Hi, I want us to build a walk-behind tool carrier for steep meadows, with a double-knife mowing bar as its first tool. The buyers are mountain farms, contractors and councils. They run the machines themselves and pay for every repair, so whatever wears has to come off with ordinary tools. It's a premium product: grip and reliability come before price. Plan for 150 a year.

It has to cut 2,380 mm in one pass, drive at 8 km/h, and work up, down and across slopes of 40 degrees, in wet grass and in 30 °C summer air. Ready to mow it should stay under 500 kg. Road width is 2.55 m at most, and with the handles stowed it must fit on a 2.3 m trailer bed. There's no socket up there, so half a day's energy has to be something one person can carry up. The electrics are 12 V. One person should be able to swap tools of up to 200 kg without a spanner. Lifting the bar to turn shouldn't take more than 250 N at the handles, and their height should adjust by at least 300 mm. If the driver lets go, travel and knives must stop, even with the electronics dead, and the machine must hold on the slope with the engine off.

We're a small firm with saws, lathes, mills, a laser, a press brake and a good weld shop. Around us are the usual suppliers for castings, forgings, extrusions, gears, plastics, stampings, heat treatment, coating, hydraulics and circuit boards. Use whichever suits.

# The design

**Forty degrees on wet grass**

At the 500 kg limit the slope pulls back with 4,905 N × sin 40° = 3.15 kN, and the contact has to carry tan 40° = 0.84 of the load on it. I expect a tyre on wet grass to give about half of that, so the machine needs something that digs in. I choose two wide rollers with spikes. Each drum is 400 mm across and 610 mm long, with five rows of eleven spikes standing 65 mm high. Each row lags the last by 6.8 degrees, so a spike bites every 6 or 7 degrees and not five together every 33. The outermost spikes stand 1,065 mm to each side. Across the slope the machine tips only if its centre of mass is higher than 1,065 / 0.84 = 1,270 mm, and the hood ends at about 825.

The tips run at a radius of 265 mm, so each roller needs 3,150 × 0.265 / 2 = 418 N m. If one roller slips, the other needs 836 N m. A 320 cm³ radial piston motor in each hub gives 800 N m rated and 1,100 peak, with its own tapered roller bearings and a spring-applied brake.

A gearbox with steering clutches would be cheaper, but it lets go of the slope at each shift. Battery drive fails on mass: 8 kW for four hours is 32 kWh, or over 200 kg at 150 Wh/kg. So it is a 17 kW petrol engine and hydrostatic drive, steered by turning the rollers unequally. At 80 rpm, which is 8 km/h, a motor takes 25.6 l/min, and its 9 cm³ pump delivers 32 at 3,600 rpm.

Different tools need different balance. With a fixed axle, each one would need ballast. I let the axle travel 350 mm on two 31.75 mm shafts, which are supported along their whole length and carry open plain bushes. A 40 mm cylinder at 120 bar pushes with 15 kN and pulls with 9, against 3.2 kN of slope. Check valves hold it.

**Engine and pumps in a 550 mm frame**

In line, the engine (258 mm from drive face to blower) and the triple pump (490 mm) need 748 mm, and the frame is 550 wide. So they lie side by side across it, 340 mm apart, with a banded V-belt at 1:1. The pump slides 32 mm back to lay on a belt and 11 mm forward to tension it. Both side shells of the hood and their two rear posts have to come off for that.

The oil cooler arches round the fan's intake, so the cooling air passes its fins. Slotted screens in front of them come off with one thumb screw each. I estimate 3.4 kW of heat and an oil temperature 52 to 59 K above the air.

The frame is a 70 mm high band of 6.35 mm steel round a deck, laser cut, folded and welded. At 150 a year that needs jigs but no tools, and most of the plate work follows it, in S235 or S355. The drums are rolled from 5052 aluminium; in steel the two shells would weigh 49 kg more. The tanks are folded from 5052 and TIG welded. The hood is three vacuum-formed ASA panels with 3 degrees of draft, since 150 sets don't pay for injection moulds. Quantity changes the answer for small pieces: 16,500 spikes a year pay for forging dies, and 10,200 knife sections for a blanking die.

**Two knives, one crank**

A drive head in the middle of the bar would stand in the crop. A drive at one end puts its weight more than a metre off centre. I carry the bar on a portal instead: a 63.5 × 6.35 mm tube with about 300 mm free under its middle. The crank sits in a head at the centre, and two push rods reach out to a rocker on each arm.

The throw is 13 mm and the rockers' arms are 255 and 373 mm, so each knife moves 38 mm. The knives run opposed, so they pass each other by 76 mm, a little more than the 70 mm pitch, and their shaking forces largely cancel. I estimate 1.8 kN at a knife, or 2.6 kN in a rod. The rod is a 28.6 × 3 mm tube, 1,180 mm between centres, and buckles at about 30 kN. A flywheel stores 58 J at 1,200 rpm to even out the knives' own 47 J. The motor, 22 cm³ at 200 bar, gives up to 60 N m after losses; the drive needs 35.

Seven sprung arms above and seven below press the knives together with about 145 N each. They swing in rubber, so the pivots need no grease. To change a knife, four turns on each jack bolt lift the upper arms off their studs. Sections are riveted on one by one. The skids bolt on.

The tool swings 15 degrees each way on a 60 mm shaft in bronze bushes, until a peg lands on the deck. If a skid snags with 2.5 kN at 1.21 m, where its horn stands, the shaft sees 3.0 kN m and 144 MPa, well inside the 325 at which S355 yields in bar thick enough for the shaft's 76 mm head. A tool hooks over a bar between two cheeks. Tapered sleeves on two hand screws draw the holes in line, and flat-face couplings take the hoses.

**Handles, stopping and lines**

The handlebar turns on a 20 mm pin and latches in four places: one folded forward and three for work. A relay held by the dead-man switch alone feeds the solenoids. Letting go centres the pumps and closes the brakes, whatever the processor does. The emergency stop and the pull cord also cut the ignition.

The hoses to the wheel motors loop under the frame and follow the axle. The two tool hoses arch through the hood at a radius of 70 mm or more, and end in swivel elbows because the tool swings. The looms pass behind the handlebar hinge with slack.

I buy the engine, pumps, motors, cylinder, valves, bearings, couplings and switches.

**Building it**

Weldments come first, and the bores for bushes are sized after welding. Then come coupler, tilt sensor, engine and pumps, belt and guard, cooler, tanks, rails and carriage, wheel motors, handlebar, lines, hood and rollers. The bar is built as its own unit and hooked on last.

**Against the brief**

- Cut: met in its sizes. The blades measure 34 sections × 70 = 2,380 mm. The skids' horns stand ahead of the knives, and in line with their feet they would leave only 2,280 mm between them. The feet can't move, since the skids' screws would run out of the bar's end, so each horn stands 50 mm outside its foot: 2 × (1,210 − 20) = 2,380 mm. The clean width is to be tested.
- Speed: met on level ground. At 40 degrees and 8 km/h, travel takes 7.0 kW and the knives 4.4; at 70 % efficiency that is 16.3 of 17 kW. That leaves too little for the drag of spikes and skids, so the driver will go slower there. Whether the buyer needs 8 km/h there too is still to be asked; it would take a stronger engine.
- Slope: torque and sideways tipping met. Balance straight uphill, where the axle has to stand well back, is to be tested, and so are grip and the engine's lubrication at 40 degrees. With the axle fully forward, any centre of mass above 110 / 0.84 = 131 mm tips the machine back onto the driver. So the controller has to run the axle back as the nose rises, but only as far as balance needs, or it would work against the driver when he lifts the bar. It also has to stop travel before balance is lost. A tilt sensor gives it the slope, and sits on the deck, since the controller's board leans with the handlebar. But nothing tells it yet where the axle stands, and without that it can do neither. The ram still needs a position sensor, and then both are to be tested with the bar lifted.
- Mass: not shown yet. I specify 420 kg; my sum of the pieces comes to about 445, and fuel and oil add some 20. That is 465 of 500 kg, too close for an estimate, so the first machine has to be weighed ready to mow, and lightened if it is over.
- Width: met, 2,460 mm of 2,550 across the horns; the knives reach 2,453 at the ends of their stroke.
- Stowed length: met, about 2,010 mm of 2,300.
- Energy: met with petrol. The tank holds about 12 litres, roughly three hours at 8 kW, so half a day takes one refill. Its 16 litres or so weigh 12 kg, which one person can carry.
- 12 V: met. Ignition, fuel pump, three pump solenoids, brake valve and lamps draw 5 + 2 + 3.6 + 1.5 + 2 = 14.1 A, and the generator gives 16. Shifting the axle draws 3 A more for a few seconds, which the battery covers.
- Tool change: no spanner needed, met. Handling a 200 kg tool is to be tested.
- Handle height: met, grip ends at about 765, 1,010 and 1,225 mm, a range of 460 where 300 are asked.
- Lifting the bar: missed. With the axle fully forward the centre of mass is still about 110 mm ahead of it. That is 480 N m over 1.32 m with the grips at their highest, or about 360 N. At their lowest it is still 300 N, and at mid travel more than twice as much. The bar therefore always rides on its skids. Longer travel would cure it, but the frame has no room for it. An axle 50 mm further forward on its carriage would cure it too. Rollers, motors and axle tube move with it, so only the other 330 kg or so count: 480 − 330 × 9.81 × 0.05 = 318 N m, and 318 / 1.37 = 232 N. But it would cost the balance uphill. Run fully back, that axle has the centre of mass only (318 + 315 × 9.81 × 0.35) / (445 × 9.81) = 0.32 m ahead of it, and at 40 degrees the machine tips back if the centre of mass is higher than 0.32 / 0.84 = 0.38 m. From carriage with rollers, machine and tool I put it at (130 × 0.27 + 175 × 0.52 + 140 × 0.26) / 445 = 0.37 m, and full tanks raise it. With the axle where it is, the limit is 0.43 m, so there it stays. The machine has to be weighed, and then the axle's place, its travel and the masses at both ends have to be worked out together.
- Letting go: met in the circuit. The knives' stopping time and the brakes' hold, 836 N m a side in case one roller slips, are to be tested.
- 30 °C air: missed at full speed uphill, otherwise to be tested. I expect oil at 82 to 89 °C with 3.4 kW of heat, which is warm. Full speed up 40 degrees loses up to 4.9 kW and would heat it to 30 + 59 × 4.9 / 3.4 = 115 °C, too hot for nitrile seals. From 90 °C on, the controller therefore has to slow travel until the oil stays under 100, which allows 3.4 × 70 / 59 = 4.0 kW of heat. Full speed there needs a larger cooler, so this miss stays open.
- Repairs: met for belt, knives, skids and screens, and for the spikes, each held by one M10 screw from inside the drum. The big-end bearings, the bronze bushes and the pins in the rockers are pressed in, and by themselves would need a press or a puller. Crank and rockers unscrew whole, so both are sold as exchange units, and the need is met for them too. The bushes stay pressed in, as the rockers would hammer a sliding fit loose. An M12 draw bolt with split discs for their bores has to come with the machine, but isn't in the model yet. The largest bush sits with about 7.4 MPa on 68 × 30 mm, which at a friction of 0.15 holds 7 kN, and the spanner needs 0.2 × 0.012 × 7,000 = 17 N m, so the need is met once that tool is drawn and supplied.

Two more weak spots. The knife drive has no slip clutch, so a stone stops the flywheel through the linkage. And the skids have no height setting. The clutch needs a place between flywheel and eccentrics, and a torque that the linkage bears. The setting needs guard rods that follow the skids.

The model below has no cure yet for the lift, the hot oil, the stone and the skids' height, no sensor for the axle's position and no draw bolt for the bushes. All six hold up its release.

design.py (build123d, millimetres) builds the pieces and their assembly, and ends with product, the parts list, where each made piece names the folder of its shop programs. Its other words: bodies: what moves as one, the first standing still; joins: how the copies of a body hold; joints: a tree, each at 0 in the pose drawn; stops: copies that meet at the end of a range; loops: pins that close a linkage; couples: gears, screws, belts and cables; followers: pushed along until they touch; rolls: how it runs on the floor; cables: drawn only; order: each copy with the way it comes from, and how far; show: about six seconds of the product at work; along: threaded on before the wire is fixed; yearly: how many are made in a year; spec: the ratings, loads, sizes and flows of such a product; drives: what moves each axis; tools: tool points with their payload. Part 1 of 6:

FILE: design.py
"""Walk-behind hydrostatic slope tool carrier with spike rollers and a 2380 mm portal double-knife bar."""

from functools import cache
from math import acos, asin, atan2, cos, degrees, hypot, radians, sin, tan

from build123d import *


X, Y, Z = Vector(1, 0, 0), Vector(0, 1, 0), Vector(0, 0, 1)  # forward, left, up
SIDES = (-1, 1)  # right, left
T2, T3, T35, T5, T6, T8, T10, T13, T16, T19, T25 = 1.9, 3.04, 3.42, 4.76, 6.35, 7.94, 9.53, 12.7, 15.88, 19.05, 25.4  # stock sheet and plate
G14, G12, G34 = 13.157, 20.955, 26.441  # pipe threads G1/4, G1/2 and G3/4, ISO 228
PORT_STUD, PORT_THREAD = {G14: 12, G12: 14}, {G14: 14, G12: 17}  # ISO 1179: the length of a fitting's stud, and how deep a blind port is tapped for it
UNF34 = 19.05  # 3/4-16 UNF
PITCH = {3: 0.5, 4: 0.7, 5: 0.8, 6: 1, 8: 1.25, 10: 1.5, 12: 1.75, 14: 2, 16: 2, 20: 1.5, 22: 1.5, 25: 1.5, G14: 1.337, G12: 1.814, G34: 1.814, UNF34: 25.4 / 16}
CLINCH = {6: (8.7, 11, 4)}  # self-clinching nuts: hole, body, height
CLEAR = {3: 3.4, 4: 4.5, 5: 5.5, 6: 6.6, 8: 9, 10: 11, 12: 13.5, 14: 15, 16: 17, 20: 20.5, 22: 22.5}
PLAY = 0.05  # running fit, off the shaft
TIGHT = 0.04  # press fit, on the shaft
FLANGE = 3  # collar of every flanged bush
SHIM = 0.5  # shim rings DIN 988, picked at assembly from 0.1 to 1
PIN_FLOAT, END_THREAD, END_WASHER = 0.2, 24, 50  # end play of the pins, the depth of their M12 end threads, and their washers

# Rollers
AXLE_Z = 265
DRUM_R, DRUM_LENGTH, DRUM_Y = 200, 610, 500
SPIKE_ROWS, ROW_SPIKES, ROW_PITCH, ROW_EDGE, ROW_LAG = 5, 11, 130, 45, 6.8
SEAM_ANGLE, SEAM_GAP, RIM_SCREW = ROW_LAG / 2, 1, (2.5 * 360 / ROW_SPIKES, 20)
ROLLER_TURN = {-1: 11.5, 1: 16.4}  # angle of the first outer spike from upright
SPIKE_BASE, SPIKE_TOP, SPIKE_HEIGHT = (76, 40), (24, 22), 46
SPIKE_SINK, SPIKE_THREAD = 4, 24
TIP_D, TIP_HEIGHT, TIP_NOSE, TIP_SHANK, TIP_DEPTH = 21, 19, 5, 10, 12
WASHER_D, WASHER_T = 40, 7.5
HUB_FACE, HUB_SPIGOT, HUB_CIRCLE, HUB_STUDS = 255, 94, 140, 5  # wheel hub 5 x M14 on 140
HUB_STUD_LENGTH, NUT_PLATE = 34, (34, 4)  # the nuts' pressure plates bear on the aluminium with 72 MPa
MOTOR_BOLTS = [(x, z) for x in (-48, 48) for z in (-48, 48)]
MOTOR_PORTS = [(-24, 44), (24, 44), (-14, 78), (14, 78)]  # two for the circuit, then brake and case drain

# Frame and axle slide
DECK_Z, FRAME_Y, FRAME_REAR, FRAME_FRONT, BAND = 395, 275, -425, 470, 70
REAR_CORNER, FRONT_CORNER = 75, 88
LASHING_EYE, LASHING_AT = 24, 66  # in the middle of the band, so that one piece serves both sides
UNDER_DECK = DECK_Z - T5
RAIL_Z = UNDER_DECK - BAND / 2
RAIL_D, RAIL_REAR, RAIL_LENGTH, RAIL_STAND = 31.75, -305, 660, 40
RAIL_Y = FRAME_Y + RAIL_STAND
RAIL_SHIM = 1.5  # peeled or packed at each screw until the rails are parallel at the carriage's width
RAIL_SCREWS = [RAIL_REAR + 30 + 150 * k for k in range(5)]
REAR_SOCKET_Y = 112  # isolator on the left, footwell lamp on the right
SHIFT = 175  # each way
BLOCK_X, BLOCK_LENGTH, BLOCK_HEIGHT, BLOCK_OPEN, BLOCK_BACK, LINER_D = (-80, 125), 70, 63.5, 15, 29.45, 40
BLOCK_SCREWS = [(x, z) for x in (-20, 20) for z in (-21, 21)]
CARRIAGE_Y = RAIL_Y + BLOCK_BACK
MOTOR_Y = CARRIAGE_Y + T10
AXLE_TUBE, AXLE_WALL = 63.5, 4.8
RAM_Z, RAM_REAR, RAM_EYE, LUG_Y, RAM_PIN = 352, -390, 255, 28, 20
RAM_GRIP = 2 * (LUG_Y + T10)
RAM_PORTS = (75, 110, 400)  # the front one is piped back along the barrel
HOSE_WAYS = [(-335, 125), (-320, -45), (80, -62), (132, -120), (132, 120)]  # openings in the deck
SUCTION_WAY, BELT_WINDOW, PAN_DEPTH = (153, -213), ((136, 281), (203, 250)), 12  # the belt passes under the pump's pulley there

# Engine, belt and pumps
ENGINE = Vector(-120, 190, DECK_Z + 133)  # crankshaft at the drive face
PUMP = Vector(215, 190, 472)
ENGINE_FEET = [(x, y) for x in (-80, 80) for y in (-240, -40)]
SHAFT_D, SHAFT_KEY = 25.4, 6.35  # 1 inch keyed shafts
PULLEY_AT, PULLEY_WIDTH, PULLEY_R, GROOVES, GROOVE_TOP, GROOVE_DEPTH = 19, 35, 72.8, (10, 25), 12.7, 13.8  # SPA, ISO 4183
PULLEY_SEAT, PULLEY_RECESS = 25, END_WASHER + 6  # the end screw lies sunk in the pulley
PUMP_SLIDE = (-32, 11)  # back to lay the belt on, forward to take it up
PUMP_PILOT, PUMP_BOLTS = 82.55, (-53.2, 53.2)  # SAE A flange
PUMP_UNITS, PUMP_LENGTH = (-70, -190, -310), 490
TRAVEL_PORTS = [PUMP_UNITS[k] + d for k in (0, 2) for d in (-15, 15)]
TOOL_PORTS = [(-42, PUMP_UNITS[1] + d, 76) for d in (-33, 33)]  # on top
PUMP_DRAIN = (-72, -275, 30)
PUMP_INLET = (-57, 20 - PUMP_LENGTH, -14)
PUMP_FOOT, PUMP_REST, PUMP_BELLY, BRACKET_WIDTH = [(-30, -30), (50, -30)], (0, -310), 62, 140
REST_SLEEVE = (38.1, CLEAR[10], PUMP.Z - PUMP_BELLY - DECK_Z)
MUFFLER, SHIELD_SCREWS, SHIELD_Z, SHIELD_T = (25, 195), (-90, 110), 275, 1.21  # from the crankshaft
STARTER_POST, SOLENOID_PLUG, ENGINE_PLUG = Vector(-188, -165, -52), Vector(-176, -168, 2), Vector(-196, -228, 85)
GUARD_Y, GUARD_WIDTH, GUARD_T, GUARD_R, GUARD_FOOT = PUMP.Y + 7, 50.8, 3, 8, 32
GUARD_LINE = [(-217, DECK_Z + GUARD_T / 2), (-217, 592), (-189, 620), (-60, 620), (250, 558), (312, 507), (312, DECK_Z + GUARD_T / 2)]  # round both pulleys
GUARD_SCREWS = [(GUARD_LINE[k][0] + s * 20, GUARD_Y + GUARD_WIDTH / 2) for k, s in ((0, -1), (-1, 1))]
VALVES, VALVE_BAR, VALVE_TOP, VALVE_LENGTH, VALVE_SEATS, VALVE_FEET = Vector(322, 104, DECK_Z), 50.8, 63.5, 140, (-39, 0, 39), [(15, -21), (15, 21)]
VALVE_ROW = -5  # cavities and galleries lie behind the bar's middle, to leave the front ports their depth
CAVITIES = {2: [(17.5, 17.8), (12.7, 29)], 3: [(17.5, 17.8), (15.875, 32), (14.288, 43.3)]}  # size 08 cartridge cavities C08-2 and C08-3: bore and depth of each step
CAVITY_MOUTH, CAVITY_THREAD, CAVITY_LEAD, CAVITY_LEDGE, VALVE_WAYS = 21.6, 12.7, 30, 0.15, (2, 3, 3)  # O-ring seat, 3/4-16 UNF, and the lead-in of each step
PRESSURE_Z, WORK_Z, RETURN_Z, VALVE_BORE, GALLERY, WORK_HOLE, ELBOW = 11, VALVE_TOP - 28.6, VALVE_TOP - 14.3, 10, 6.4, 5, (18, 0, 15)
BRAKE_VALVE, BRAKE_FEET, BRAKE_PORTS = Vector(348, -205, DECK_Z), (-20, 20), [(-32, y, 24) for y in (-14, 14)]  # pressure and return
FILTER, FILTER_FEET = Vector(330, -60, DECK_Z), (-20, 20)
FUEL_PUMP, FUEL_PUMP_FEET = Vector(105, 0, DECK_Z), (-14, 14)
TILT_SENSOR, TILT_FEET = Vector(48, 0, DECK_Z), (-14, 14)  # on the deck, as the controller's board leans with the handlebar
# The oil cooler arches over the fan's intake, between engine and tanks: all the fan's air comes in through its three fin packs
COIL_D, COIL_WALL, COIL_R, COIL_LOW, COIL_FOOT, COIL_SOCKET = 14.287, 1, 20, 435, 424, (14.5, 4)  # four passes, 3.4 m: 1.2 bar at 25 l/min
COOLER, COOLER_WIDTH, CORNER, CORNER_X, CORNER_BORE = Vector(-134, -109, 719), 62, 63.5, 147, 12  # midway between its corner blocks
COOLER_SCREWS, INTAKE_D = [(-120, 150), (85, 150), (-80, -80), (80, -80)], 200  # from the crankshaft
BLOWER_Y, COOLER_Y = ENGINE.Y - 258, COOLER.Y + COOLER_WIDTH / 2 + T3
FIN_T, FIN_PITCH, FIN_COUNT = 0.3, 3.5, 66  # 1.4 m2 at 5 m/s: about 48 W/K; with tank and hoses, 3.4 kW warm the oil by 52 to 59 K
FIN_LENGTH = (FIN_COUNT - 1) * FIN_PITCH + FIN_T
SCREEN_T, SCREEN_GAP, SCREEN_SLOT, SCREEN_PITCH = 1.21, 2, (2, 54), 3.5  # what passes its slots passes the fins

# Tanks and battery
OIL_TANK, FUEL_TANK = (-308, 150), (-152, 240)  # rear end, length
TANK_OUT, TANK_IN, TANK_HEEL, TANK_TOP, TANK_KINK, TANK_R = -300, -142, -275, 765, 490, 6
TANK_BOTTOM = DECK_Z + T6
CRADLE_SCREWS = [(-325, -225), (-325, -170), (100, -254), (100, -137)]
CRADLE_IN, CRADLE_TABS = -118, (-272, -178, 66)
RETURN_FILTER, RETURN_BOLTS, RETURN_HOLE, RETURN_PORT = (-243, -200), (-45, 45), 66, Vector(-0.8, 0.6)
FILLER, FILLER_THREAD = (38, -243), 60
GAUGE_Y, GAUGE_Z, BOSS_D, BOSS_HEIGHT = -255, (603, 730), 31.75, 12
FUEL_PORTS = [(-228, 450), (-228, 700), (-178, 450)]
PICK_UP_D, PICK_UP_WALL, PICK_UP_R, PICK_UP_GAP = 15.875, 1.5, 24, 4
SUCTION, SUCTION_BOSS, SUCTION_ELBOW = (-233, -203), (44.45, 36, 18), (36, 0, 28)  # G3/4, 19 bore: 1.5 m/s at 25 l/min; outside, spigot, height
BATTERY, BATTERY_SIZE = Vector(-444, 207, DECK_Z + T3), (77, 181, 167)
TRAY_Y, BATTERY_SCREWS = 115, (-105, 105)
STRAP_X, STRAP_WIDTH, STRAP_T, STRAP_R = -14, 25.4, 3, 6  # well clear of the terminals
TERMINALS, TERMINAL_HEIGHT = [(24, s * 68, BATTERY_SIZE[2]) for s in SIDES], 12  # plus, minus
TRAY_SCREWS = [(BATTERY.X + BATTERY_SIZE[0] / 2 + 6.6, y) for y in (125, 200)]  # their heads stop the battery in front

# Hood. Shell rows: x, then y and z of its top corner, cheek, crease, wing edge and lip. Cowl rows: x, crest, skirt, half width, channel depth.
HOOD_WALL, HOOD_R, HOOD_STEP, RUN_ON, DRAFT = 3, 5, 10, 0.55, 3  # the panels are vacuum formed, and trimmed on the router
SHELL_ROWS = [(95, (137, 780), (168, 735), (188, 645), (296, 606), (300, 572)),
              (166, (129, 752), (160, 706), (184, 636), (289, 600), (293, 566)),
              (237, (121, 692), (148, 654), (174, 606), (274, 575), (278, 541)),
              (308, (113, 616), (136, 590), (162, 558), (259, 520), (263, 484)),
              (379, (105, 555), (129, 535), (150, 514), (243, 466), (247, 428)),
              (450, (97, 514), (120, 497), (138, 484), (220, 440), (226, 398))]
COWL_ROWS = [(50, 817, 782, 134, 24), (112, 825, 760, 130, 32), (174, 808, 728, 123, 36), (236, 767, 674, 116, 40),
             (298, 706, 610, 109, 40), (360, 630, 552, 102, 34), (422, 548, 512, 95, 22)]
SHELL_LIP = [(80, 573), (185, 567, 260), (300, 493, 300), (400, 414, 200), (455, 397)]  # trim lines, seen from the side
SHELL_RETURN = [(80, 750), (185, 715, 150), (325, 566, 300), (432, 494, 12), (432, 390)]
COWL_SKIRT = [(40, 786), (180, 736, 260), (345, 562, 400), (432, 506)]
LIP_REACH, RETURN_REACH = 205, 6  # the y that the router's tip reaches from outside, and how far it passes the inner edge
HOOD_SLOPE = 40
NEST = Plane(Pos(0, 0, 1000) * Rot(0, HOOD_SLOPE, 0))  # the openings are drawn in this plane over the hood, and cut square to it
SHELL_WINDOW = [(315, 200, 5), (388, 200, 5), (359, 240, 5), (324, 240, 5)]
SHELL_VENT = [(395, 239, 5), (499, 227, 5), (595, 193, 5), (606, 206, 5), (507, 243, 5), (390, 254, 5)]
COWL_HOSES = [(333, -38, 10), (398, -38, 10), (398, 38, 10), (333, 38, 10)]
COWL_SLOTS, COWL_SLOT = [(254 + 28 * k, s * (94 - 2 * k)) for s in SIDES for k in range(11)], (T10, 22)  # a row of air slots in each crest
SHELL_POST, SHELL_FOOT, NOSE_POST, COWL_POST = (130, 261), (412, 185), (318, 0), (112, 40)
HOOD_POSTS = [(x, s * y) for x, y in (SHELL_POST, SHELL_FOOT, COWL_POST) for s in SIDES] + [NOSE_POST]
POST_D, POST_THREAD, HOOD_SLEEVE, HOOD_SEAT = 19.05, 14, 9, HOOD_WALL
LAMP, LAMP_SEAL = (150, 445), 0.1  # the seal under each lamp's rim takes up what the formed wall varies

# Handlebar: drawn with z along the stems and x out of the cover
PIVOT, HANDLE_LEAN, HANDLE_RANGE = Vector(-445, 0, 490), 22, 80
HANDLE = Pos(PIVOT) * Rot(0, HANDLE_LEAN, 0)
HUB_BAR, HUB_Y, HANDLE_PIN, HANDLE_PLAY = 44.45, 70, 20, 0.12  # pressing the bushes in takes 0.03 of the play
CHEEK_Y = HUB_Y + FLANGE + SHIM + 0.1
CHEEK_OUT = CHEEK_Y + T16
HANDLE_GRIP = 2 * CHEEK_OUT
SPAR_Y, SPAR_DEPTH = -87, 48
LATCH_R, STOP_R, LATCH_ANGLE, LATCH_STEPS, LATCH_PIN, LATCH_PULL = 76, 46, -15, (0, 50, 65, HANDLE_RANGE), 12, 12
STEM_D, STEM_WALL, STEM_R, STEM_FOOT, YOKE, GRIP_END = 31.75, 3.2, 95, Vector(0, 42, HUB_BAR / 2), Vector(0, 168, 722), Vector(-296, 356, 990)
GRIP_REACH = (GRIP_END - YOKE).length
SOCKET_D, SOCKET_WALL, SOCKET_LENGTH = 38.1, 3.1, 55
HOUSING_D, HOUSING_WALL, GRIP_WALL, HOUSING_SPAN, TWIST, TWIST_PIN_AT = 47.625, 4.8, 3.2, (-62, 238), 30, 110
HOUSING_BORE = HOUSING_D - 2 * HOUSING_WALL
HOUSING_SEAT, GRIP_JOURNAL = (38.5, 27), 31.3  # the seats are reamed after welding, and the shaft is ground
GRIP_BUSH = (GRIP_JOURNAL + 0.3, HOUSING_SEAT[0] + 0.08, 25, HOUSING_D - 1)  # bore, outside, length, collar: 0.2 of play is left once it is pressed in
SENSOR_SCREW_AT, POD_AT, POD_LENGTH, POD_BUTTONS, RUBBER_AT, RUBBER_LENGTH = -54, 243, 56, (10, 28, 46), 301, 110
GRIP_SHAFT = (HOUSING_SPAN[0] - FLANGE - 1, RUBBER_AT + RUBBER_LENGTH + 8)
CAP_SEAT, RUBBER_BORE = (26, 18), 31
RUBBER_RIBS = range(22, RUBBER_LENGTH, 16)
CAP_D, CAP_HEIGHT, CAP_PLUG, CAP_FLOOR, CAP_SLOT = 37, 23, 16, 12, 12.7
LEVER_TURN, LEVER_PIVOT, LEVER_SWING, LEVER_WIDTH, LEVER_T, LEVER_LENGTH, LEVER_PIN = 240, (-9, 17), 36, 12, 5, 125, (4, 30)  # the dead-man lever lies under the palm
PLUNGER_D, PLUNGER_BORE, PLUNGER_STROKE, SWITCH_THREAD, SWITCH_SEAT, SWITCH_LENGTH = 5, 6, 6, 10, 13, 22
SENSOR_END, SENSOR_EXIT, STALK_AT, STALK_LENGTH = -28, -18, 620, 50
WEB_SPAN, WEB_SLOTS = (222, 668), [(0, 378), (0, 648)]
CONSOLE_Y, CONSOLE = 110, [(-T35 / 2 - T2 / 2, 612), (-112, 675), (-112, 775), (-90, 816), (60, 770)]
CONTROLS = {"Stop button": (45, 0), "Key switch": (45, -65), "Speed knob": (45, 65), "Display": (110, 0), "Mode switch": (110, -65), "Light switch": (110, 65)}
CORD_SWITCH = (15, 752)
BEHIND = dict.fromkeys([*CONTROLS, "Cord switch"], 30) | {"Stop button": 45, "Key switch": 40, "Speed knob": 35}  # depth behind the panel
CASE_DEPTH, CASE_Y, CASE_SPAN, CASE_MOUTH, GASKET_T, GASKET_GAP = 100, 80, (440, 590), (72, 62), 3, 2
RIM_X = T2 + GASKET_GAP - CASE_DEPTH
CASE_SCREWS = [(y, z) for y in (10 - CASE_Y, CASE_Y - 10) for z in (CASE_SPAN[0] + 7, CASE_SPAN[1] - 7)]
BOARD_SIZE, BOARD_Z, BOARD_HOLES, BOARD_STAND = (140, 120), 515, [(y, z) for y in (-64, 64) for z in (-54, 54)], 10
GLAND_X, GLAND_Y, GLAND_HEIGHT = -36, (-25, 25), 22
FUSE_BOX, FUSE_SCREWS = (120, 150, 108, 286), [(-35, 286), (35, 286)]  # depth, width, height, middle
COVER_X, COVER_SPAN, COVER_RIDGE, COVER_WING, COVER_FOLD = 115, (400, 753), (62, 135), (90, 118), 36
COVER_POSTS = [(-32, 470), (32, 470), (-95, 640), (95, 640)]
COVER_HOLE = (46, 272, 18)  # across and along each wing, diameter

# Coupler and tool swing
SWING_Z, SWING, SWING_D, SWING_TUBE, BULKHEAD_X, NOSE_X = 440, 15, 60, (377, 475), 385, 452
SWING_HEAD, SWING_BUSH = (76.2, 7), (SWING_D + 8, 30, SWING_D + 18)  # diameter, height; outside, length, collar
SWING_PLAY, SWING_FLOAT = 0.16, 0.8  # pressing the bushes in takes 0.03 of the play; the float has room for the coupler plate's mill tolerance
PEG_D, PEG_Y = 25.4, 92  # two pegs land on the deck at the ends of the swing
PEG_Z = SWING_Z + (DECK_Z + PEG_D / 2 - SWING_Z + PEG_Y * sin(radians(SWING))) / cos(radians(SWING))
SWING_SLEEVE = (82.55, SWING_BUSH[0], SWING_TUBE[1] - SWING_TUBE[0], 1)  # outside, bore, length, chamfer
COUPLER_X, COUPLER_Y = SWING_TUBE[1] + FLANGE + 0.1, 112
COUPLER_FACE, COUPLER_TOP, COUPLER_FOOT = COUPLER_X + T16, 512, 298
PEG_LENGTH, LOCK_SLEEVE = 34, (19.05, 10.5, 11.5)
HOOK, HOOK_D, HOOK_END, LOCK = (513, 490), 25.4, COUPLER_Y + 5, (545, 322)
HORN_X, HORN_FLARE, HORN_WIDTH = (484, 544, 576), 12, 20  # rear end, throat and tip
MANIFOLD, MANIFOLD_SIZE, COUPLINGS, MANIFOLD_SCREWS, MANIFOLD_PORT = 520, (38.1, 160, 50.8), (-55, 55), (-20, 20), 16
MANIFOLD_DRILLED = PORT_THREAD[G12] + 3  # the couplings' ports end above the threads of the rear ones
SWIVEL_KNEE, SWIVEL_WAY, SWIVEL_LEG = 34, Vector(1, 0, 1).normalized(), 30  # the pump's hoses come down the cowl's channel at 45 degrees

# Portal and knife drive: drawn with x down the arms and z along the crank
PORTAL_AT, PORTAL_TILT = Vector(610, 0, 355), 31.5
PORTAL = Pos(PORTAL_AT) * Rot(0, PORTAL_TILT, 0)
PORTAL_D, PORTAL_WALL, PORTAL_R, ARM_Y, ARM_LENGTH = 63.5, T6, 190, 1175, 530
HEAD_Y, HEAD_SPAN, HEAD_TOP, HEAD_T = 101, (-107, 60), 190, T13
HEAD_FLOOR = PORTAL_D / 2 + T10
TOP_SCREWS = [(a, s * (HEAD_Y + T10 / 2)) for a in (-85, 38) for s in SIDES]
CHEEK_SCREWS = [(-92, 158), (-55, 54)]
CRANK_X, THROW, CRANK_D, CRANK_SEAT = -30, 13, 25, 25.03  # eccentrics and flywheel are pressed on: each holds 150 N m or more without its key
HEAD_DOWELS, DOWEL = [(CRANK_X, s * (HEAD_Y + T10 / 2)) for s in SIDES], (5, 20)
ECCENTRIC_D, ECCENTRIC_T, BEARING_D, EYE_WIDTH, EYE_SPAN, EYE_REACH = 60, 22, 95, 18, (-12, 14.5), 86  # bearing 6012, with C4 play as both its rings sit tight
EYE_BORE, ECCENTRIC_SEAT, EYE_GROOVE = BEARING_D - 0.03, ECCENTRIC_D + 0.01, (98.5, 3.15)  # N7 in steel, k5, and the groove of circlip DIN 472
UNIT_BOLTS, UNIT_FOOT, UNIT_HEIGHT, UNIT_COLLAR, UNIT_RECESS = (-49.5, 49.5), 14, 38.8, (17, 33.8), (50.8, 3.2)  # flange bearing FYTB 25 TF
ROD_LEVEL = {s: HEAD_FLOOR + UNIT_HEIGHT + ECCENTRIC_T / 2 + rise for s, rise in zip(SIDES, (0, 29))}  # of the big ends; both small ends lie at the lower level
CRANK_GAP = 2  # the crank stands on the lower bearing; the upper one slides to its place before its collar is locked
FLYWHEEL_D, FLYWHEEL_HUB, FLYWHEEL_STEP, FLYWHEEL_RIM = 139.7, 40, 6, (72, 14.5)  # it stores 58 J at 1200 rpm; the knives take and give back 47 J
FLYWHEEL_SPAN = (ROD_LEVEL[1] + ECCENTRIC_T / 2, HEAD_TOP - UNIT_HEIGHT - CRANK_GAP)
CRANK_BORE, CRANK_KEYWAY, EYE_WALL, EYE_THREAD, EYE_FACED = 36, 27, 8.5, 22, 0.6
KEY, KEY_HEIGHT, KEY_SEAT, CRANK_KEY_TOP = 8, 7, 4, CRANK_D / 2 + 3.3  # DIN 6885 for a shaft of 25
CUTTER_OFFSET, CUTTER_PILOT, CUTTER_SHAFT = -15.5, 36.5, 15  # gear motor group 2: bolts 96 x 71.5, the shaft 32.5 from one pair
CUTTER_BOLTS = [(CUTTER_OFFSET + a, y) for a in (-48, 48) for y in (-35.75, 35.75)]
ROD_D, ROD_WALL, ROD_SPAN, SLEEVE_SPAN = 28.575, 3, (136, 960), (985, 1128)
SLEEVE_HEX, SLEEVE_THREAD = 25.4, 34  # M20x1.5 on the stud and M16 on the rod end: a turn of the sleeve sets the rod's length by 0.5
STUD_D, STUD_THREAD, STUD_COLLAR, STUD_NUT = 20, 46, 4, (30, 10)
STUD_PLUG, STUD_RELIEF = 15, (17.7, 4)  # the plug lies in the tube, behind its butt weld; the relief is DIN 76's
SPIGOT_BODY, SPIGOT_THREAD, SPIGOT_RELIEF = ROD_SPAN[0] - EYE_REACH, EYE_THREAD - 1.5 * PITCH[16], (13, 3)
SPIGOT_D, SPIGOT_HEX = 25.4, 14  # the round shank swings in the cheek's window; the hexagon, for the spanner, is so long and lies outside
ROD_END_X, ROCKER_X, BALL_X, ROCKER_Z, ROCKER_NOSE, ROCKER_WIDTH = 55, 310, 683, 52, 664, 62
BALL_D, BALL_WIDTH, NOSE_PIN, NOSE_PIN_LENGTH, NOSE_SEAT = 25.4, 19, 14, 64, 35  # ball of ISO 12240-4 series K, size 14
NOSE_BORE, CROSS_PIN, CROSS_PIN_AT = NOSE_PIN - 0.03, 4, 8
ROCKER_PIN, ROCKER_COLLAR, ROCKER_BLEND, ROCKER_SEAT = 30, (44, 4), 1.2, 26  # rod and knife bend the journal with 200 N m: 76 MPa
ROCKER_RELIEF, ROCKER_THREAD, ROCKER_TOP, ROCKER_NUT = (15.5, 18.5), 25, 28, (38, 7)  # 160 N m on the nut give 35 kN; 24 keep the rocker shut on its collar
ROCKER_PLAY, ROCKER_FLOAT, GREASE_HOLE, GREASE_AT, NIPPLE_THREAD = 0.09, 0.2, 3, -48, 8  # pressing the bushes in takes 0.03 of the play
ROCKER_BOSS_D, ROCKER_BOSS_LOW, ROD_BALL, SPACER_FOOT, SPACER_TOP, SPACER_BORE = 44.45, -52, 21, 38, 25.4, 16.2
ROCKER_UNDER = ROCKER_Z - T19 / 2
ROCKER_SLEEVE = (ROCKER_BOSS_D, ROCKER_PIN + 4, ROCKER_UNDER - ROCKER_COLLAR[1] - FLANGE - PLAY - ROCKER_BOSS_LOW)
ROCKER_END = ROCKER_BOSS_LOW - FLANGE - SHIM - ROCKER_FLOAT - ROCKER_UNDER
STAND_Y, STAND_D, STAND_LENGTH, STAND_BLOCK = -612, 19.05, 520, (31.75, 72, 50.8)
STAND_SCREWS, STAND_WALL, STAND_BORE = [(30, -16), (30, 16)], 28, 19.5
PAD_X = PORTAL_AT.X - PORTAL_D / 2 - T10
STAND = Vector(PAD_X - STAND_BLOCK[0] / 2, STAND_Y, PORTAL_AT.Z)
GUARD_LUG_Y, GUARD_EYE, GUARD_D, GUARD_BEND, GUARD_KNEE = 930, (672, 352), 15.875, 24, (1140, 1050, 205)

# Cutter bar
SECTIONS, SECTION_PITCH, SECTION_T, SECTION_LENGTH, SECTION_TIP, SECTION_SHOULDER, EDGE_ANGLE = 34, 70, 2.66, 82, 14, 34, 40
REGISTER = SECTION_PITCH / 4  # at mid stroke each knife stands so far from its driven end, and so the sections cover each other at both dead centres
SECTION_Y = [(k - (SECTIONS - 1) / 2) * SECTION_PITCH + REGISTER for k in range(SECTIONS)]
KNIFE_X, CUT_Z, BACK_WIDTH, RIVET_Y, STUD_X, STUD_HEIGHT = 1236, 42.5, 19.05, (-17.5, 17.5), 32, 16.5  # the rockers' balls lie in the shearing plane
RIVET_X = BACK_WIDTH / 2
RIVETS = [y + r for y in SECTION_Y for r in RIVET_Y]
HEAD_RIVETS = 6
BAR_X, BAR_WIDTH, BAR_END = 1120, 57.15, 1215
BAR_Z = T6 + T19 + T8
BAR_TOP = BAR_Z + T19
GUIDE_X, GUIDE_Z, GUIDE_WIDTH, GUIDE_BUSH, HOLDER_SCREWS = 1100, 67, 24, 24, (32, 62)
HOLDER_TAIL, HOLDER_EAR, HOLDER_SLIT, CLAMP_X = -34, 12, 1.6, -26  # the bush slides up or down in its clamp: 14 N of pressure a millimetre
ARM_SET, LOWER_KNEE = 25, (114, GUIDE_Z + 3)  # each arm gets its set in a shallow fold beside its pivot
JACK_X, JACK_Z = 95, GUIDE_Z - 9.5  # four turns of its jack bolt lift an upper arm off its stud; then the knife draws off its pin with the ball
UPPER_EYE, LOWER_EYE, STUD_EYE, RIVET_HOLE, RIVET_SINK = CUT_Z + SECTION_T + STUD_HEIGHT, CUT_Z - SECTION_T - STUD_HEIGHT - T5, 8.2, 5.1, 8.2
GUIDE_REACH = KNIFE_X + STUD_X - GUIDE_X
ARM_PRELOAD = 10.3  # at the stud
GUIDED_SECTIONS = (1, *range(5, SECTIONS, 5))
UPPER_GUIDES = [SECTION_Y[k] for k in GUIDED_SECTIONS]
LOWER_GUIDES = [-y for y in UPPER_GUIDES]
FORK_REAR, FORK_FRONT, FORK_SPAN, FORK_GAP, HEAD_STRAP, FORK_NIPPLE_Z = -10, -1.5, (-25, 35), 18, 5.5, 7
FORK_TOP = SECTION_T + T6 + HEAD_STRAP
FORK_LOW = FORK_TOP - T25
SKID_Y, SKID_WIDTH, SKID = 1160, 40, [(985, 45), (1060, 0), (1325, 0), (1415, 85), (1510, 262)]
SKID_SET, SKID_TURNS = 50, (1190, 1305)  # between these the foot runs out to its horn, which stands at the end of the blades
SKID_SCREWS = (1132, 1162)
SHOE_WIDTH, SHOE_R, GUSSET_Y = 80, 10, 24  # a gusset stands before each flank of the portal's tube


# Features that many pieces share

def at(point, way=Z, x=None):
    """The place whose z axis points along way."""
    return Plane(point, x_dir=x, z_dir=way).location


def spot(place, *point):
    return (place * Pos(*point)).position


def heading(place, way=Z):
    return spot(place, *way) - place.position


def polar(r, angle):
    return r * cos(radians(angle)), r * sin(radians(angle))


def side_plane(y):
    """A sketch plane at y whose coordinates are x and z."""
    return Plane.XZ.offset(-y)


def outline(corners, plane=Plane.XY):
    """A face through corners (x, y) or (x, y, radius)."""
    points, turns = [Vector(c[0], c[1]) for c in corners], []
    for k, corner in enumerate(corners):
        p, r = points[k], corner[2] if len(corner) > 2 else 0
        if r:
            back, on = (points[k - 1] - p).normalized(), (points[(k + 1) % len(points)] - p).normalized()
            half = acos(back.dot(on)) / 2
        turns.append((p + back * (r / tan(half)), p + (back + on).normalized() * (r / sin(half) - r), p + on * (r / tan(half))) if r else (p,))
    with BuildSketch(plane) as face:
        with BuildLine():
            for before, turn in zip(turns[-1:] + turns, turns):
                if (turn[0] - before[-1]).length > 1e-6:
                    Line(before[-1], turn[0])
                if len(turn) > 1:
                    ThreePointArc(*turn)
        make_face()
    return face.sketch


def beside(line, t):
    """The corners of a line that runs t to the left of the given one."""
    points = [Vector(*p) for p in line]
    lefts = [Z.cross(b - a).normalized() for a, b in zip(points, points[1:])]
    mitres = [lefts[0], *((a + b) / (1 + a.dot(b)) for a, b in zip(lefts, lefts[1:])), lefts[-1]]
    return [tuple(p + m * t)[:2] for p, m in zip(points, mitres)]


def radiused(line, left, right):
    """The line with one radius where it turns left and another where it turns right."""
    turns = [(b[0] - a[0]) * (c[1] - b[1]) - (b[1] - a[1]) * (c[0] - b[0]) for a, b, c in zip(line, line[1:], line[2:])]
    return [line[0], *((*p, left if turn > 0 else right) for p, turn in zip(line[1:], turns)), line[-1]]


def folded(line, t, r, plane=Plane.XY):
    """The section of a sheet that is bent along line, with its thickness to the left and inside radius r."""
    return outline(radiused(line, r + t, r) + radiused(beside(line, t), r, r + t)[::-1], plane)


def arc_slot(r, start, end, width, plane=Plane.XY):
    with BuildSketch(plane) as face:
        with BuildLine():
            path = CenterArc((0, 0), r, start, end - start)
        SlotArc(path, width)
    return face.sketch


def turned(profile, mode=Mode.ADD):
    """Revolves corners (radius, z) about z."""
    revolve(outline(profile, Plane.XZ), Axis.Z, mode=mode)


def block(xs, ys, zs, r=0, mode=Mode.ADD):
    """A box between the given limits, its upright edges rounded."""
    extrude(outline([(xs[i], ys[j], r) for i, j in ((0, 0), (1, 0), (1, 1), (0, 1))], Plane.XY.offset(zs[0])), zs[1] - zs[0], Z, mode=mode)


def barrels(points, way, d, length, mode=Mode.ADD):
    with Locations(*[at(p, way) for p in points]):
        Cylinder(d / 2, length, align=(Align.CENTER, Align.CENTER, Align.MIN), mode=mode)


def holes(points, way, d, depth):
    barrels(points, way, d, depth, Mode.SUBTRACT)


def drilled(points, way, d, depth):
    """Blind holes that end in the drill's point."""
    holes(points, way, d, depth)
    with Locations(*[at(Vector(p) + way * depth, way) for p in points]):
        Cone(d / 2, 0, 0.3 * d, align=(Align.CENTER, Align.CENTER, Align.MIN), mode=Mode.SUBTRACT)


def core_size(d):
    """The stock tap drill."""
    return round(d - PITCH[d], 1) if d - PITCH[d] < 13 else round((d - PITCH[d]) * 2) / 2


def tapped(points, way, d, depth):
    """Blind threads, drilled three pitches deeper."""
    holes(points, way, d, depth)
    drilled(points, way, core_size(d), depth + 3 * PITCH[d])


def hexagon(across, z0, z1, mode=Mode.ADD):
    extrude(outline([polar(across / 2 / cos(radians(30)), 60 * k) for k in range(6)], Plane.XY.offset(z0)), z1 - z0, Z, mode=mode)


def bent_bar(points, d, r, wall=0):
    """Rod or tube along points, bent at centre-line radius r."""
    with BuildLine() as path:
        FilletPolyline(*points, radius=r)
    with BuildSketch(Plane(points[0], z_dir=Vector(points[1]) - Vector(points[0]))) as section:
        Circle(d / 2)
        if wall:
            Circle(d / 2 - wall, mode=Mode.SUBTRACT)
    sweep(section.sketch, path.wire())


def on_portal(x, z):
    """A point of the portal's side view in the machine's side view."""
    p = spot(PORTAL, x, 0, z)
    return p.X, p.Z


def sided(p, side):
    return Vector(p.X, side * p.Y, p.Z)


# Rollers

def spike_places():
    """Where the spikes stand on a drum whose axis is z and whose inner end is z = 0; the first outer spike points along x."""
    return [Rot(0, 0, 360 * k / ROW_SPIKES + ROW_LAG * row) * at((DRUM_R, 0, DRUM_LENGTH - ROW_EDGE - ROW_PITCH * row), X, Y)
            for row in range(SPIKE_ROWS) for k in range(ROW_SPIKES)]


def rim_place():
    """The screw that an extension drum is locked with."""
    return Rot(0, 0, RIM_SCREW[0]) * at((DRUM_R, 0, DRUM_LENGTH - RIM_SCREW[1]), X, Y)


def make_drum():
    with BuildPart() as p:
        turned([(DRUM_R - T6, 0), (DRUM_R, 0), (DRUM_R, DRUM_LENGTH), (DRUM_R - T6, DRUM_LENGTH)])
        with Locations(*spike_places()):
            Cylinder(CLEAR[10] / 2, 4 * T6, mode=Mode.SUBTRACT)
        with Locations(rim_place()):
            Cylinder(5, 4 * T6, mode=Mode.SUBTRACT)
        with Locations(Rot(0, 0, SEAM_ANGLE) * Pos(DRUM_R, 0, DRUM_LENGTH / 2)):
            Box(4 * T6, SEAM_GAP, DRUM_LENGTH, mode=Mode.SUBTRACT)
    return p.part


def hub_studs():
    return [polar(HUB_CIRCLE / 2, 360 * k / HUB_STUDS) for k in range(HUB_STUDS)]


def make_hub_disc():
    with BuildPart() as p:
        with BuildSketch():
            Circle(DRUM_R - T6 - 0.1)
            Circle(HUB_SPIGOT / 2 + 0.15, mode=Mode.SUBTRACT)
            with Locations(*hub_studs()):
                Circle(CLEAR[14] / 2, mode=Mode.SUBTRACT)
            with PolarLocations(138, HUB_STUDS, 36):
                Circle(28, mode=Mode.SUBTRACT)
        extrude(amount=T13)
    return p.part


def pyramid():
    with BuildPart() as p:
        with BuildSketch(Plane.XY.offset(-SPIKE_SINK)):
            RectangleRounded(*SPIKE_BASE, 3)
        with BuildSketch(Plane.XY.offset(SPIKE_HEIGHT)):
            RectangleRounded(*SPIKE_TOP, 7)
        loft()
    return p.part


def spike_blank():
    """As forged, with a seat that follows the drum."""
    with BuildPart() as p:
        add(pyramid())
        holes([(0, -40, -DRUM_R)], Y, 2 * DRUM_R, 80)
    return p.part


def make_spike():
    with BuildPart() as p:
        add(spike_blank())
        holes([(0, 0, -1)], Z, core_size(10), SPIKE_HEIGHT + 1)
        holes([(0, 0, -1)], Z, 10, SPIKE_THREAD + 1)
        holes([(0, 0, SPIKE_HEIGHT)], -Z, TIP_SHANK, TIP_DEPTH + 2)
    return p.part


def tip_profile():
    r, shank, flank = TIP_D / 2, (TIP_SHANK + TIGHT) / 2, 22
    nose = [(TIP_NOSE * cos(radians(flank)) - TIP_NOSE * (1 - sin(radians(flank))) * tan(radians(flank)), TIP_HEIGHT, TIP_NOSE - 0.5), (0, TIP_HEIGHT)]
    return [(0, -TIP_DEPTH), (shank - 0.6, -TIP_DEPTH), (shank, 1 - TIP_DEPTH), (shank, 0), (r, 0, 0.4), (r, 1.5), *nose]


def make_spike_tip():
    with BuildPart() as p:
        turned(tip_profile())
    return p.part


def make_spike_washer():
    """Countersunk, with a back that follows the inside of the drum."""
    with BuildPart() as p:
        turned([(CLEAR[10] / 2, 5.7), (11.2, 0), (WASHER_D / 2, 0), (WASHER_D / 2, WASHER_T + 1), (CLEAR[10] / 2, WASHER_T + 1)])
        barrels([(0, -WASHER_D, WASHER_T + T6 - DRUM_R)], Y, 2 * (DRUM_R - T6), 2 * WASHER_D, Mode.INTERSECT)
    return p.part


# Frame

def frame_line(inset=0):
    """The right half of the frame in plan, from the tail to the nose."""
    return beside([(FRAME_REAR, 0), (FRAME_REAR, REAR_CORNER - FRAME_Y), (FRAME_REAR + REAR_CORNER, -FRAME_Y),
                   (FRAME_FRONT - FRONT_CORNER, -FRAME_Y), (FRAME_FRONT, FRONT_CORNER - FRAME_Y), (FRAME_FRONT, 0)], inset)


def make_frame_side():
    """The band round one half of the frame, with a lashing eye in its rear corner."""
    start, end = (Vector(c) for c in frame_line()[1:3])
    way = (end - start).normalized()
    with BuildPart() as p:
        extrude(folded(frame_line(), T6, 8, Plane.XY.offset(-BAND / 2)), BAND, Z)
        holes([start + way * LASHING_AT], Z.cross(way), LASHING_EYE, T6)
        holes([(x, -FRAME_Y, 0) for x in RAIL_SCREWS], Y, CLEAR[8], T6)
        holes([(FRAME_REAR, -REAR_SOCKET_Y, 0)], X, CLEAR[22], T6)
    return p.part


def coil_feet():
    """The cooler's outlet and inlet, under its rear fin pack."""
    return [(COOLER.X - CORNER_X + s * COIL_R, COOLER.Y + COIL_R) for s in SIDES]


def deck_screws():
    """Screws that go up through the deck, by what they hold."""
    return {"engine": [(ENGINE.X + x, ENGINE.Y + y) for x, y in ENGINE_FEET], "pump": [(PUMP.X + x, PUMP.Y + y) for x, y in PUMP_FOOT],
            "rest": [(PUMP.X + PUMP_REST[0], PUMP.Y + PUMP_REST[1])], "guard": GUARD_SCREWS,
            "units": [(VALVES.X + x, VALVES.Y + y) for x, y in VALVE_FEET] + [(FILTER.X + x, FILTER.Y) for x in FILTER_FEET]
            + [(BRAKE_VALVE.X, BRAKE_VALVE.Y + y) for y in BRAKE_FEET] + [(FUEL_PUMP.X, FUEL_PUMP.Y + y) for y in FUEL_PUMP_FEET]
            + [(TILT_SENSOR.X, TILT_SENSOR.Y + y) for y in TILT_FEET] + HOOD_POSTS}

def make_deck():
    half, screws = [(*c, 11) for c in frame_line(3)[1:-1]], deck_screws()
    with BuildPart() as p:
        extrude(outline(half + [(x, -y, r) for x, y, r in half[::-1]]), T5, Z)
        holes(screws["engine"], Z, CLEAR[10], T5)
        holes(screws["units"], Z, CLEAR[8], T5)
        holes(screws["guard"], Z, CLEAR[6], T5)
        holes(CRADLE_SCREWS + TRAY_SCREWS, Z, CLEAR[8], T5)
        holes([SUCTION], Z, SUCTION_BOSS[0] + 16, T5)
        holes([BRAKE_VALVE - Z * DECK_Z], Z, 18, T5)
        block(*BELT_WINDOW, (0, T5), 8, Mode.SUBTRACT)
        with BuildSketch():
            with Locations(*[(x + sum(PUMP_SLIDE) / 2, y) for x, y in screws["pump"] + screws["rest"]]):
                SlotCenterToCenter(PUMP_SLIDE[1] - PUMP_SLIDE[0], CLEAR[10])
            with Locations(SUCTION_WAY):
                SlotOverall(76, 52, rotation=90)
            with Locations(*HOSE_WAYS):
                SlotOverall(64, 44, rotation=90)
            with Locations((VALVES.X + VALVE_BAR / 2 + ELBOW[2] - 2, VALVES.Y)):
                SlotOverall(112, 26, rotation=90)
            with Locations((ENGINE.X, 55)):  # oil drain and cooling air
                RectangleRounded(230, 140, 30)
        extrude(amount=T5, mode=Mode.SUBTRACT)
    return p.part


def make_belt_pan():
    """Closes the belt's window from below; chaff falls out at its ends."""
    (rear, front), (inner, outer) = BELT_WINDOW
    with BuildPart() as p:
        extrude(folded([(inner - 4, 0), (inner - 4, -PAN_DEPTH), (outer + 3, -PAN_DEPTH), (outer + 3, 0)], T2, 2, Plane.YZ.offset(rear - 10)), front - rear + 20, X)
    return p.part


def make_ram_lug():
    inner = FRAME_REAR + T6
    with BuildPart() as p:
        extrude(outline([(inner, UNDER_DECK), (inner, RAM_Z - 26), (RAM_REAR + 26, RAM_Z - 26, 24), (RAM_REAR + 50, UNDER_DECK)], Plane.XZ), T10, Y)
        holes([(RAM_REAR, 0, RAM_Z)], Y, RAM_PIN, T10)
    return p.part


def on_quadrant(r, y):
    """Where the latch (or the stop) stands in the frame."""
    x, z = polar(r, LATCH_ANGLE)
    return spot(HANDLE, x, y, z)


def make_handle_cheek():
    with BuildPart() as p:
        extrude(outline([(FRAME_REAR + 4, DECK_Z), (-345, DECK_Z), (-345, 460, 20), (PIVOT.X - 5, PIVOT.Z + 45, 32), (PIVOT.X - 45, PIVOT.Z - 5, 32)], Plane.XZ), T16, Y)
        holes([PIVOT], Y, HANDLE_PIN, T16)
        holes([on_quadrant(LATCH_R, 0)], Y, 20, T16)
        holes([on_quadrant(STOP_R, 0)], Y, 16, T16)
    return p.part


def make_spar():
    """Under the deck, from band to band: it takes the handlebar's moment from the latch cheek."""
    with BuildPart() as p:
        block((FRAME_REAR + T6, FRAME_FRONT - T6), (0, T6), (-SPAR_DEPTH, 0))
    return p.part


def swing_plate(half):
    """Stands across the deck and straddles the swing tube, whose axis is its origin."""
    with BuildPart() as p:
        corners = [(half[0][0], DECK_Z - SWING_Z), *half, (34, 56, 20)]
        extrude(outline(corners + [(-x, *rest) for x, *rest in corners[::-1]]), T10, Z)
        holes([(0, 0)], Z, SWING_SLEEVE[0] + 0.25, T10)
        block((-22, 22), (DECK_Z - SWING_Z, 0), (0, T10), mode=Mode.SUBTRACT)
    return p.part


def make_nose_plate():
    return swing_plate([(70, 30, 10)])


def make_bulkhead():
    """It leads the tool's moment out to the frame's sides."""
    return swing_plate([(256, -27, 6), (85, 12, 30)])


def sleeve_profile(outside, bore, length, edge=0.5):
    """A plain sleeve with lead-in chamfers."""
    r, b = outside / 2, bore / 2
    return [(b + edge, 0), (r - edge, 0), (r, edge), (r, length - edge), (r - edge, length), (b + edge, length), (b, length - edge), (b, edge)]


def sleeve(outside, bore, length, edge=0.5):
    with BuildPart() as p:
        turned(sleeve_profile(outside, bore, length, edge))
    return p.part


def make_swing_tube():
    return sleeve(*SWING_SLEEVE)


# Axle slide

def make_rail():
    with BuildPart() as p:
        barrels([(RAIL_REAR, 0, 0)], X, RAIL_D, RAIL_LENGTH)
        tapped([(x, RAIL_D / 2, 0) for x in RAIL_SCREWS], -Y, 8, 17)
    return p.part


def support_section():
    """Across the rail support, as y and z about the right rail's axis; the rail lies in a shallow vee."""
    root, back = RAIL_D / 2 / cos(radians(15)), RAIL_STAND - RAIL_SHIM
    half = [(root - 7 * tan(radians(15)), 7), (back - 10, 9), (back - 6, 14), (back - 6, 30), (back, 30)]
    return [(root, 0), *half, *[(y, -z) for y, z in half[::-1]]]


def make_rail_support():
    with BuildPart() as p:
        extrude(outline(support_section(), Plane.YZ.offset(RAIL_REAR)), RAIL_LENGTH, X)
        holes([(x, RAIL_STAND, 0) for x in RAIL_SCREWS], -Y, 8.5, RAIL_STAND)
    return p.part


def make_slide_block():
    """Its bore lies along z and opens toward +y."""
    with BuildPart() as p:
        block((-BLOCK_HEIGHT / 2, BLOCK_HEIGHT / 2), (-BLOCK_BACK, BLOCK_OPEN), (-BLOCK_LENGTH / 2, BLOCK_LENGTH / 2))
        holes([(0, 0, -BLOCK_LENGTH / 2)], Z, LINER_D, BLOCK_LENGTH)
        tapped([(z, -BLOCK_BACK, x) for x, z in BLOCK_SCREWS], Y, 8, 13)
        holes([(BLOCK_HEIGHT / 2, 0, 0)], -X, 5, BLOCK_HEIGHT / 2)
    return p.part


def block_screws():
    return [(b + x, RAIL_Z + z) for b in BLOCK_X for x, z in BLOCK_SCREWS]


def make_carriage_plate():
    rear, front, top = BLOCK_X[0] - BLOCK_LENGTH / 2, BLOCK_X[1] + BLOCK_LENGTH / 2, RAIL_Z + BLOCK_HEIGHT / 2 + 2
    with BuildPart() as p:
        extrude(outline([(rear, top, 6), (rear, 300, 30), (-65, AXLE_Z - 86, 50), (60, AXLE_Z - 86, 50), (front, 315, 30), (front, top, 6)], Plane.XZ), T10, Y)
        holes([(x, 0, z) for x, z in block_screws()], Y, CLEAR[8], T10)
        holes([(x, 0, AXLE_Z + z) for x, z in MOTOR_BOLTS], Y, CLEAR[12], T10)
        holes([(0, 0, AXLE_Z)], Y, 30, T10)
    return p.part


def make_axle_tube():
    h, inner = AXLE_TUBE / 2, AXLE_TUBE / 2 - AXLE_WALL
    with BuildPart() as p:
        block((-h, h), (-h, h), (-CARRIAGE_Y, CARRIAGE_Y), 2 * AXLE_WALL)
        block((-inner, inner), (-inner, inner), (-CARRIAGE_Y, CARRIAGE_Y), AXLE_WALL, Mode.SUBTRACT)
    return p.part


def make_carriage_lug():
    h = AXLE_TUBE / 2
    with BuildPart() as p:
        extrude(outline([(h, AXLE_Z - 22), (RAM_EYE + 25, RAM_Z - 35, 24), (RAM_EYE + 25, RAM_Z + 25, 24), (RAM_EYE - 30, RAM_Z + 25, 30), (h, AXLE_Z + 22)], Plane.XZ), T10, Y)
        holes([(RAM_EYE, 0, RAM_Z)], Y, RAM_PIN, T10)
    return p.part


def pin_profile(d, grip, play=PLAY):
    """A headed pin that bears on z = 0."""
    r, end = (d - play) / 2, grip + PIN_FLOAT
    return [(0, -5), (r + 3.5, -5), (r + 4, -4.5), (r + 4, 0), (r, 0), (r, end - 1), (r - 1, end), (0, end)]


def headed_pin(d, grip, play=PLAY):
    with BuildPart() as p:
        turned(pin_profile(d, grip, play))
        tapped([(0, 0, grip + PIN_FLOAT)], -Z, 12, END_THREAD)
    return p.part


def make_ram_pin():
    return headed_pin(RAM_PIN, RAM_GRIP)


# Power

def groove_corners(z):
    foot = GROOVE_TOP / 2 - GROOVE_DEPTH * tan(radians(19))
    return [(PULLEY_R, z - GROOVE_TOP / 2), (PULLEY_R - GROOVE_DEPTH, z - foot), (PULLEY_R - GROOVE_DEPTH, z + foot), (PULLEY_R, z + GROOVE_TOP / 2)]


def pulley_profile():
    b, recess = SHAFT_D / 2, PULLEY_RECESS / 2
    return [(b + 0.5, 0), (PULLEY_R - 0.5, 0), (PULLEY_R, 0.5), *[c for z in GROOVES for c in groove_corners(z)], (PULLEY_R, PULLEY_WIDTH - 0.5),
            (PULLEY_R - 0.5, PULLEY_WIDTH), (recess + 0.5, PULLEY_WIDTH), (recess, PULLEY_WIDTH - 0.5), (recess, PULLEY_SEAT), (b, PULLEY_SEAT), (b, 0.5)]


def make_pulley():
    with BuildPart() as p:
        turned(pulley_profile())
        block((0, SHAFT_D / 2 + 3), (-SHAFT_KEY / 2, SHAFT_KEY / 2), (0, PULLEY_WIDTH), mode=Mode.SUBTRACT)
    return p.part


def end_washer(d):
    with BuildPart() as p:
        with BuildSketch():
            Circle(d / 2)
            Circle(CLEAR[12] / 2, mode=Mode.SUBTRACT)
        extrude(amount=T5)
    return p.part


def make_end_washer():
    """Holds a pulley or a pin on its end screw."""
    return end_washer(END_WASHER)


def make_swing_washer():
    return end_washer(SWING_BUSH[2] - 2)


def make_pump_bracket():
    foot = DECK_Z - PUMP.Z
    with BuildPart() as p:
        extrude(folded([(-50, foot), (T6, foot), (T6, 62)], T6, 8, Plane.YZ.offset(-BRACKET_WIDTH / 2)), BRACKET_WIDTH, X)
        holes([(0, 0, 0)], Y, PUMP_PILOT + 0.3, T6)
        holes([(x, 0, 0) for x in PUMP_BOLTS], Y, CLEAR[10], T6)
        holes([(x, y, foot) for x, y in PUMP_FOOT], Z, CLEAR[10], T6)
    return p.part


def make_pump_rest():
    return sleeve(*REST_SLEEVE)


def guard_band():
    """The middle of the flat bar, from foot to foot."""
    (rear, z), (front, _) = GUARD_LINE[0], GUARD_LINE[-1]
    return [(rear - GUARD_FOOT, z), *GUARD_LINE, (front + GUARD_FOOT, z)]


def make_belt_guard():
    with BuildPart() as p:
        extrude(folded(beside(guard_band(), -GUARD_T / 2), GUARD_T, GUARD_R - GUARD_T / 2, side_plane(GUARD_Y)), GUARD_WIDTH, Y)
        holes([(x, y, DECK_Z) for x, y in GUARD_SCREWS], Z, CLINCH[6][0], GUARD_T)
    return p.part


def make_guard_side():
    """Closes the belt guard's outer side."""
    with BuildPart() as p:
        extrude(outline(radiused(GUARD_LINE, GUARD_R, GUARD_R), side_plane(GUARD_Y + GUARD_WIDTH)), T2, Y)
    return p.part


def make_belt_shield():
    """Closes the belt guard's inner side from the engine to the pump bracket; the pump's screw slides back into its notch."""
    under, front, notch = beside(GUARD_LINE, -GUARD_T / 2 - 2), PUMP.X - BRACKET_WIDTH / 2 + 4, PUMP.X + PUMP_BOLTS[0] + PUMP_SLIDE[0] - 10
    (x0, z0), (x1, z1) = under[3:5]
    with BuildPart() as p:
        extrude(outline([(x0 - 20, DECK_Z), (front, DECK_Z), (front, PUMP.Z - 10, 3), (notch, PUMP.Z - 10, 8), (notch, PUMP.Z + 10, 8), (front, PUMP.Z + 10, 3),
                         (front, z0 + (z1 - z0) * (front - x0) / (x1 - x0), 3), (x0, z0), (x0 - 20, z0, 3)], side_plane(GUARD_Y + 1)), T3, Y)
    return p.part


def make_heat_shield():
    """Lies over the muffler; z = 0 is the underside of its top."""
    slope, slots = Plane((0, -52, -24), x_dir=X, z_dir=(0, -1, 1)), [-95 + 30 * k for k in range(8)]
    with BuildPart() as p:
        extrude(folded([(-76, -82), (-76, -48), (-28, 0), (28, 0), (76, -48), (76, -82)], SHIELD_T, 3, Plane.YZ.offset(-120)), 265, X)
        with BuildSketch(slope, Plane((0, 52, -24), x_dir=X, z_dir=(0, 1, 1))):
            with Locations(*[(x, 0) for x in slots]):
                SlotOverall(48, 9, rotation=90)
        extrude(amount=3, both=True, mode=Mode.SUBTRACT)
        holes([(x, 0, 0) for x in SHIELD_SCREWS], Z, CLEAR[6], 2)
    return p.part


def valve_ports():
    """Mouth, way in and the way that its elbow points: the return at the right end, then the pressure port and the two ram ports in front."""
    front = [((VALVE_BAR / 2, y, z), -X, way) for y, z, way in zip(VALVE_SEATS, (PRESSURE_Z, WORK_Z, WORK_Z), (-Y, -Z, -Z))]
    return [((VALVE_ROW, -VALVE_LENGTH / 2, RETURN_Z), Y, Vector(-1, 0, -2)), *front]


VALVE_PLUGS = [((VALVE_ROW, s * VALVE_LENGTH / 2, z), Y * -s) for s, z in ((-1, PRESSURE_Z), (1, PRESSURE_Z), (1, RETURN_Z))]  # mouth and way in


def cavity_profile(ways):
    """Down from z = 0. Each side port breaks into a wider step than the seals that pass it."""
    steps, run = CAVITIES[ways], 1 / tan(radians(CAVITY_LEAD))
    corners = [(0, 0), (CAVITY_MOUTH / 2, 0), (UNF34 / 2, (UNF34 - CAVITY_MOUTH) / 2 * run), (UNF34 / 2, -CAVITY_THREAD), (steps[0][0] / 2, -CAVITY_THREAD)]
    for (d, depth), (below, _) in zip(steps, steps[1:]):
        lip = d / 2 - CAVITY_LEDGE
        corners += [(d / 2, -depth), (lip, -depth), (below / 2, (below / 2 - lip) * run - depth)]
    return [*corners, (steps[-1][0] / 2, -steps[-1][1]), (0, -steps[-1][1])]


def make_valve_block():
    """The first seat takes the unloading valve, the other two the valves of the ram."""
    h, seats, mouths = VALVE_BAR / 2, [(VALVE_ROW, y, VALVE_TOP) for y in VALVE_SEATS], [port[0] for port in valve_ports()]
    with BuildPart() as p:
        block((-h, h), (-VALVE_LENGTH / 2, VALVE_LENGTH / 2), (0, VALVE_TOP))
        for seat, ways in zip(seats, VALVE_WAYS):
            revolve(outline(cavity_profile(ways), Plane(seat, x_dir=X, z_dir=-Y)), Axis(seat, Z), mode=Mode.SUBTRACT)
        drilled(seats, -Z, VALVE_BORE, VALVE_TOP - PRESSURE_Z)
        for mouth, way in ((mouths[0], Y), *VALVE_PLUGS):  # each gallery is drilled from both ends
            tapped([mouth], way, G14, PORT_THREAD[G14])
            drilled([mouth], way, GALLERY, VALVE_LENGTH / 2)
        tapped(mouths[1:], -X, G14, PORT_THREAD[G14])
        drilled(mouths[1:], -X, WORK_HOLE, h - VALVE_ROW - 2)
        tapped([(*f, 0) for f in VALVE_FEET], Z, 8, 13)
    return p.part


TUBE_END = COOLER.Z - CORNER / 2 + COIL_SOCKET[1]
HAIRPIN_LEG, COOLER_TUBE, COOLER_LEG = TUBE_END - COIL_LOW - COIL_R, 2 * (CORNER_X - CORNER / 2 + COIL_SOCKET[1]), TUBE_END - COIL_FOOT
PASSES = [(a * COIL_R, b * COIL_R) for a in SIDES for b in SIDES]


def make_cooling_coil():
    """A hairpin; its two ends lie on z = 0."""
    with BuildPart() as p:
        with BuildLine() as path:
            Line((-COIL_R, 0, 0), (-COIL_R, 0, -HAIRPIN_LEG))
            ThreePointArc((-COIL_R, 0, -HAIRPIN_LEG), (0, 0, -HAIRPIN_LEG - COIL_R), (COIL_R, 0, -HAIRPIN_LEG))
            Line((COIL_R, 0, -HAIRPIN_LEG), (COIL_R, 0, 0))
        with BuildSketch(Plane((-COIL_R, 0, 0))):
            Circle(COIL_D / 2)
            Circle(COIL_D / 2 - COIL_WALL, mode=Mode.SUBTRACT)
        sweep(path=path.wire())
    return p.part


def make_cooler_tube():
    return ring(COIL_D, COIL_D - 2 * COIL_WALL, COOLER_TUBE)


def make_cooler_leg():
    return ring(COIL_D, COIL_D - 2 * COIL_WALL, COOLER_LEG)


def corner_passages():
    """Mouth, way in and depth; each pair meets in an elbow."""
    h = CORNER / 2
    return [way for a, y in PASSES for way in (((a, y, -h), Z, h - a), ((h, y, -a), -X, h - a))]


def make_cooler_corner():
    """Leads the four passes from an upright fin pack into the top one."""
    h = CORNER / 2
    with BuildPart() as p:
        block((-h, h), (-COOLER_WIDTH / 2, COOLER_WIDTH / 2), (-h, h))
        for mouth, way, depth in corner_passages():
            drilled([mouth], way, *COIL_SOCKET)
            drilled([mouth], way, CORNER_BORE, depth + 1)
        tapped([(0, 0, h)], -Z, 6, 12)
    return p.part
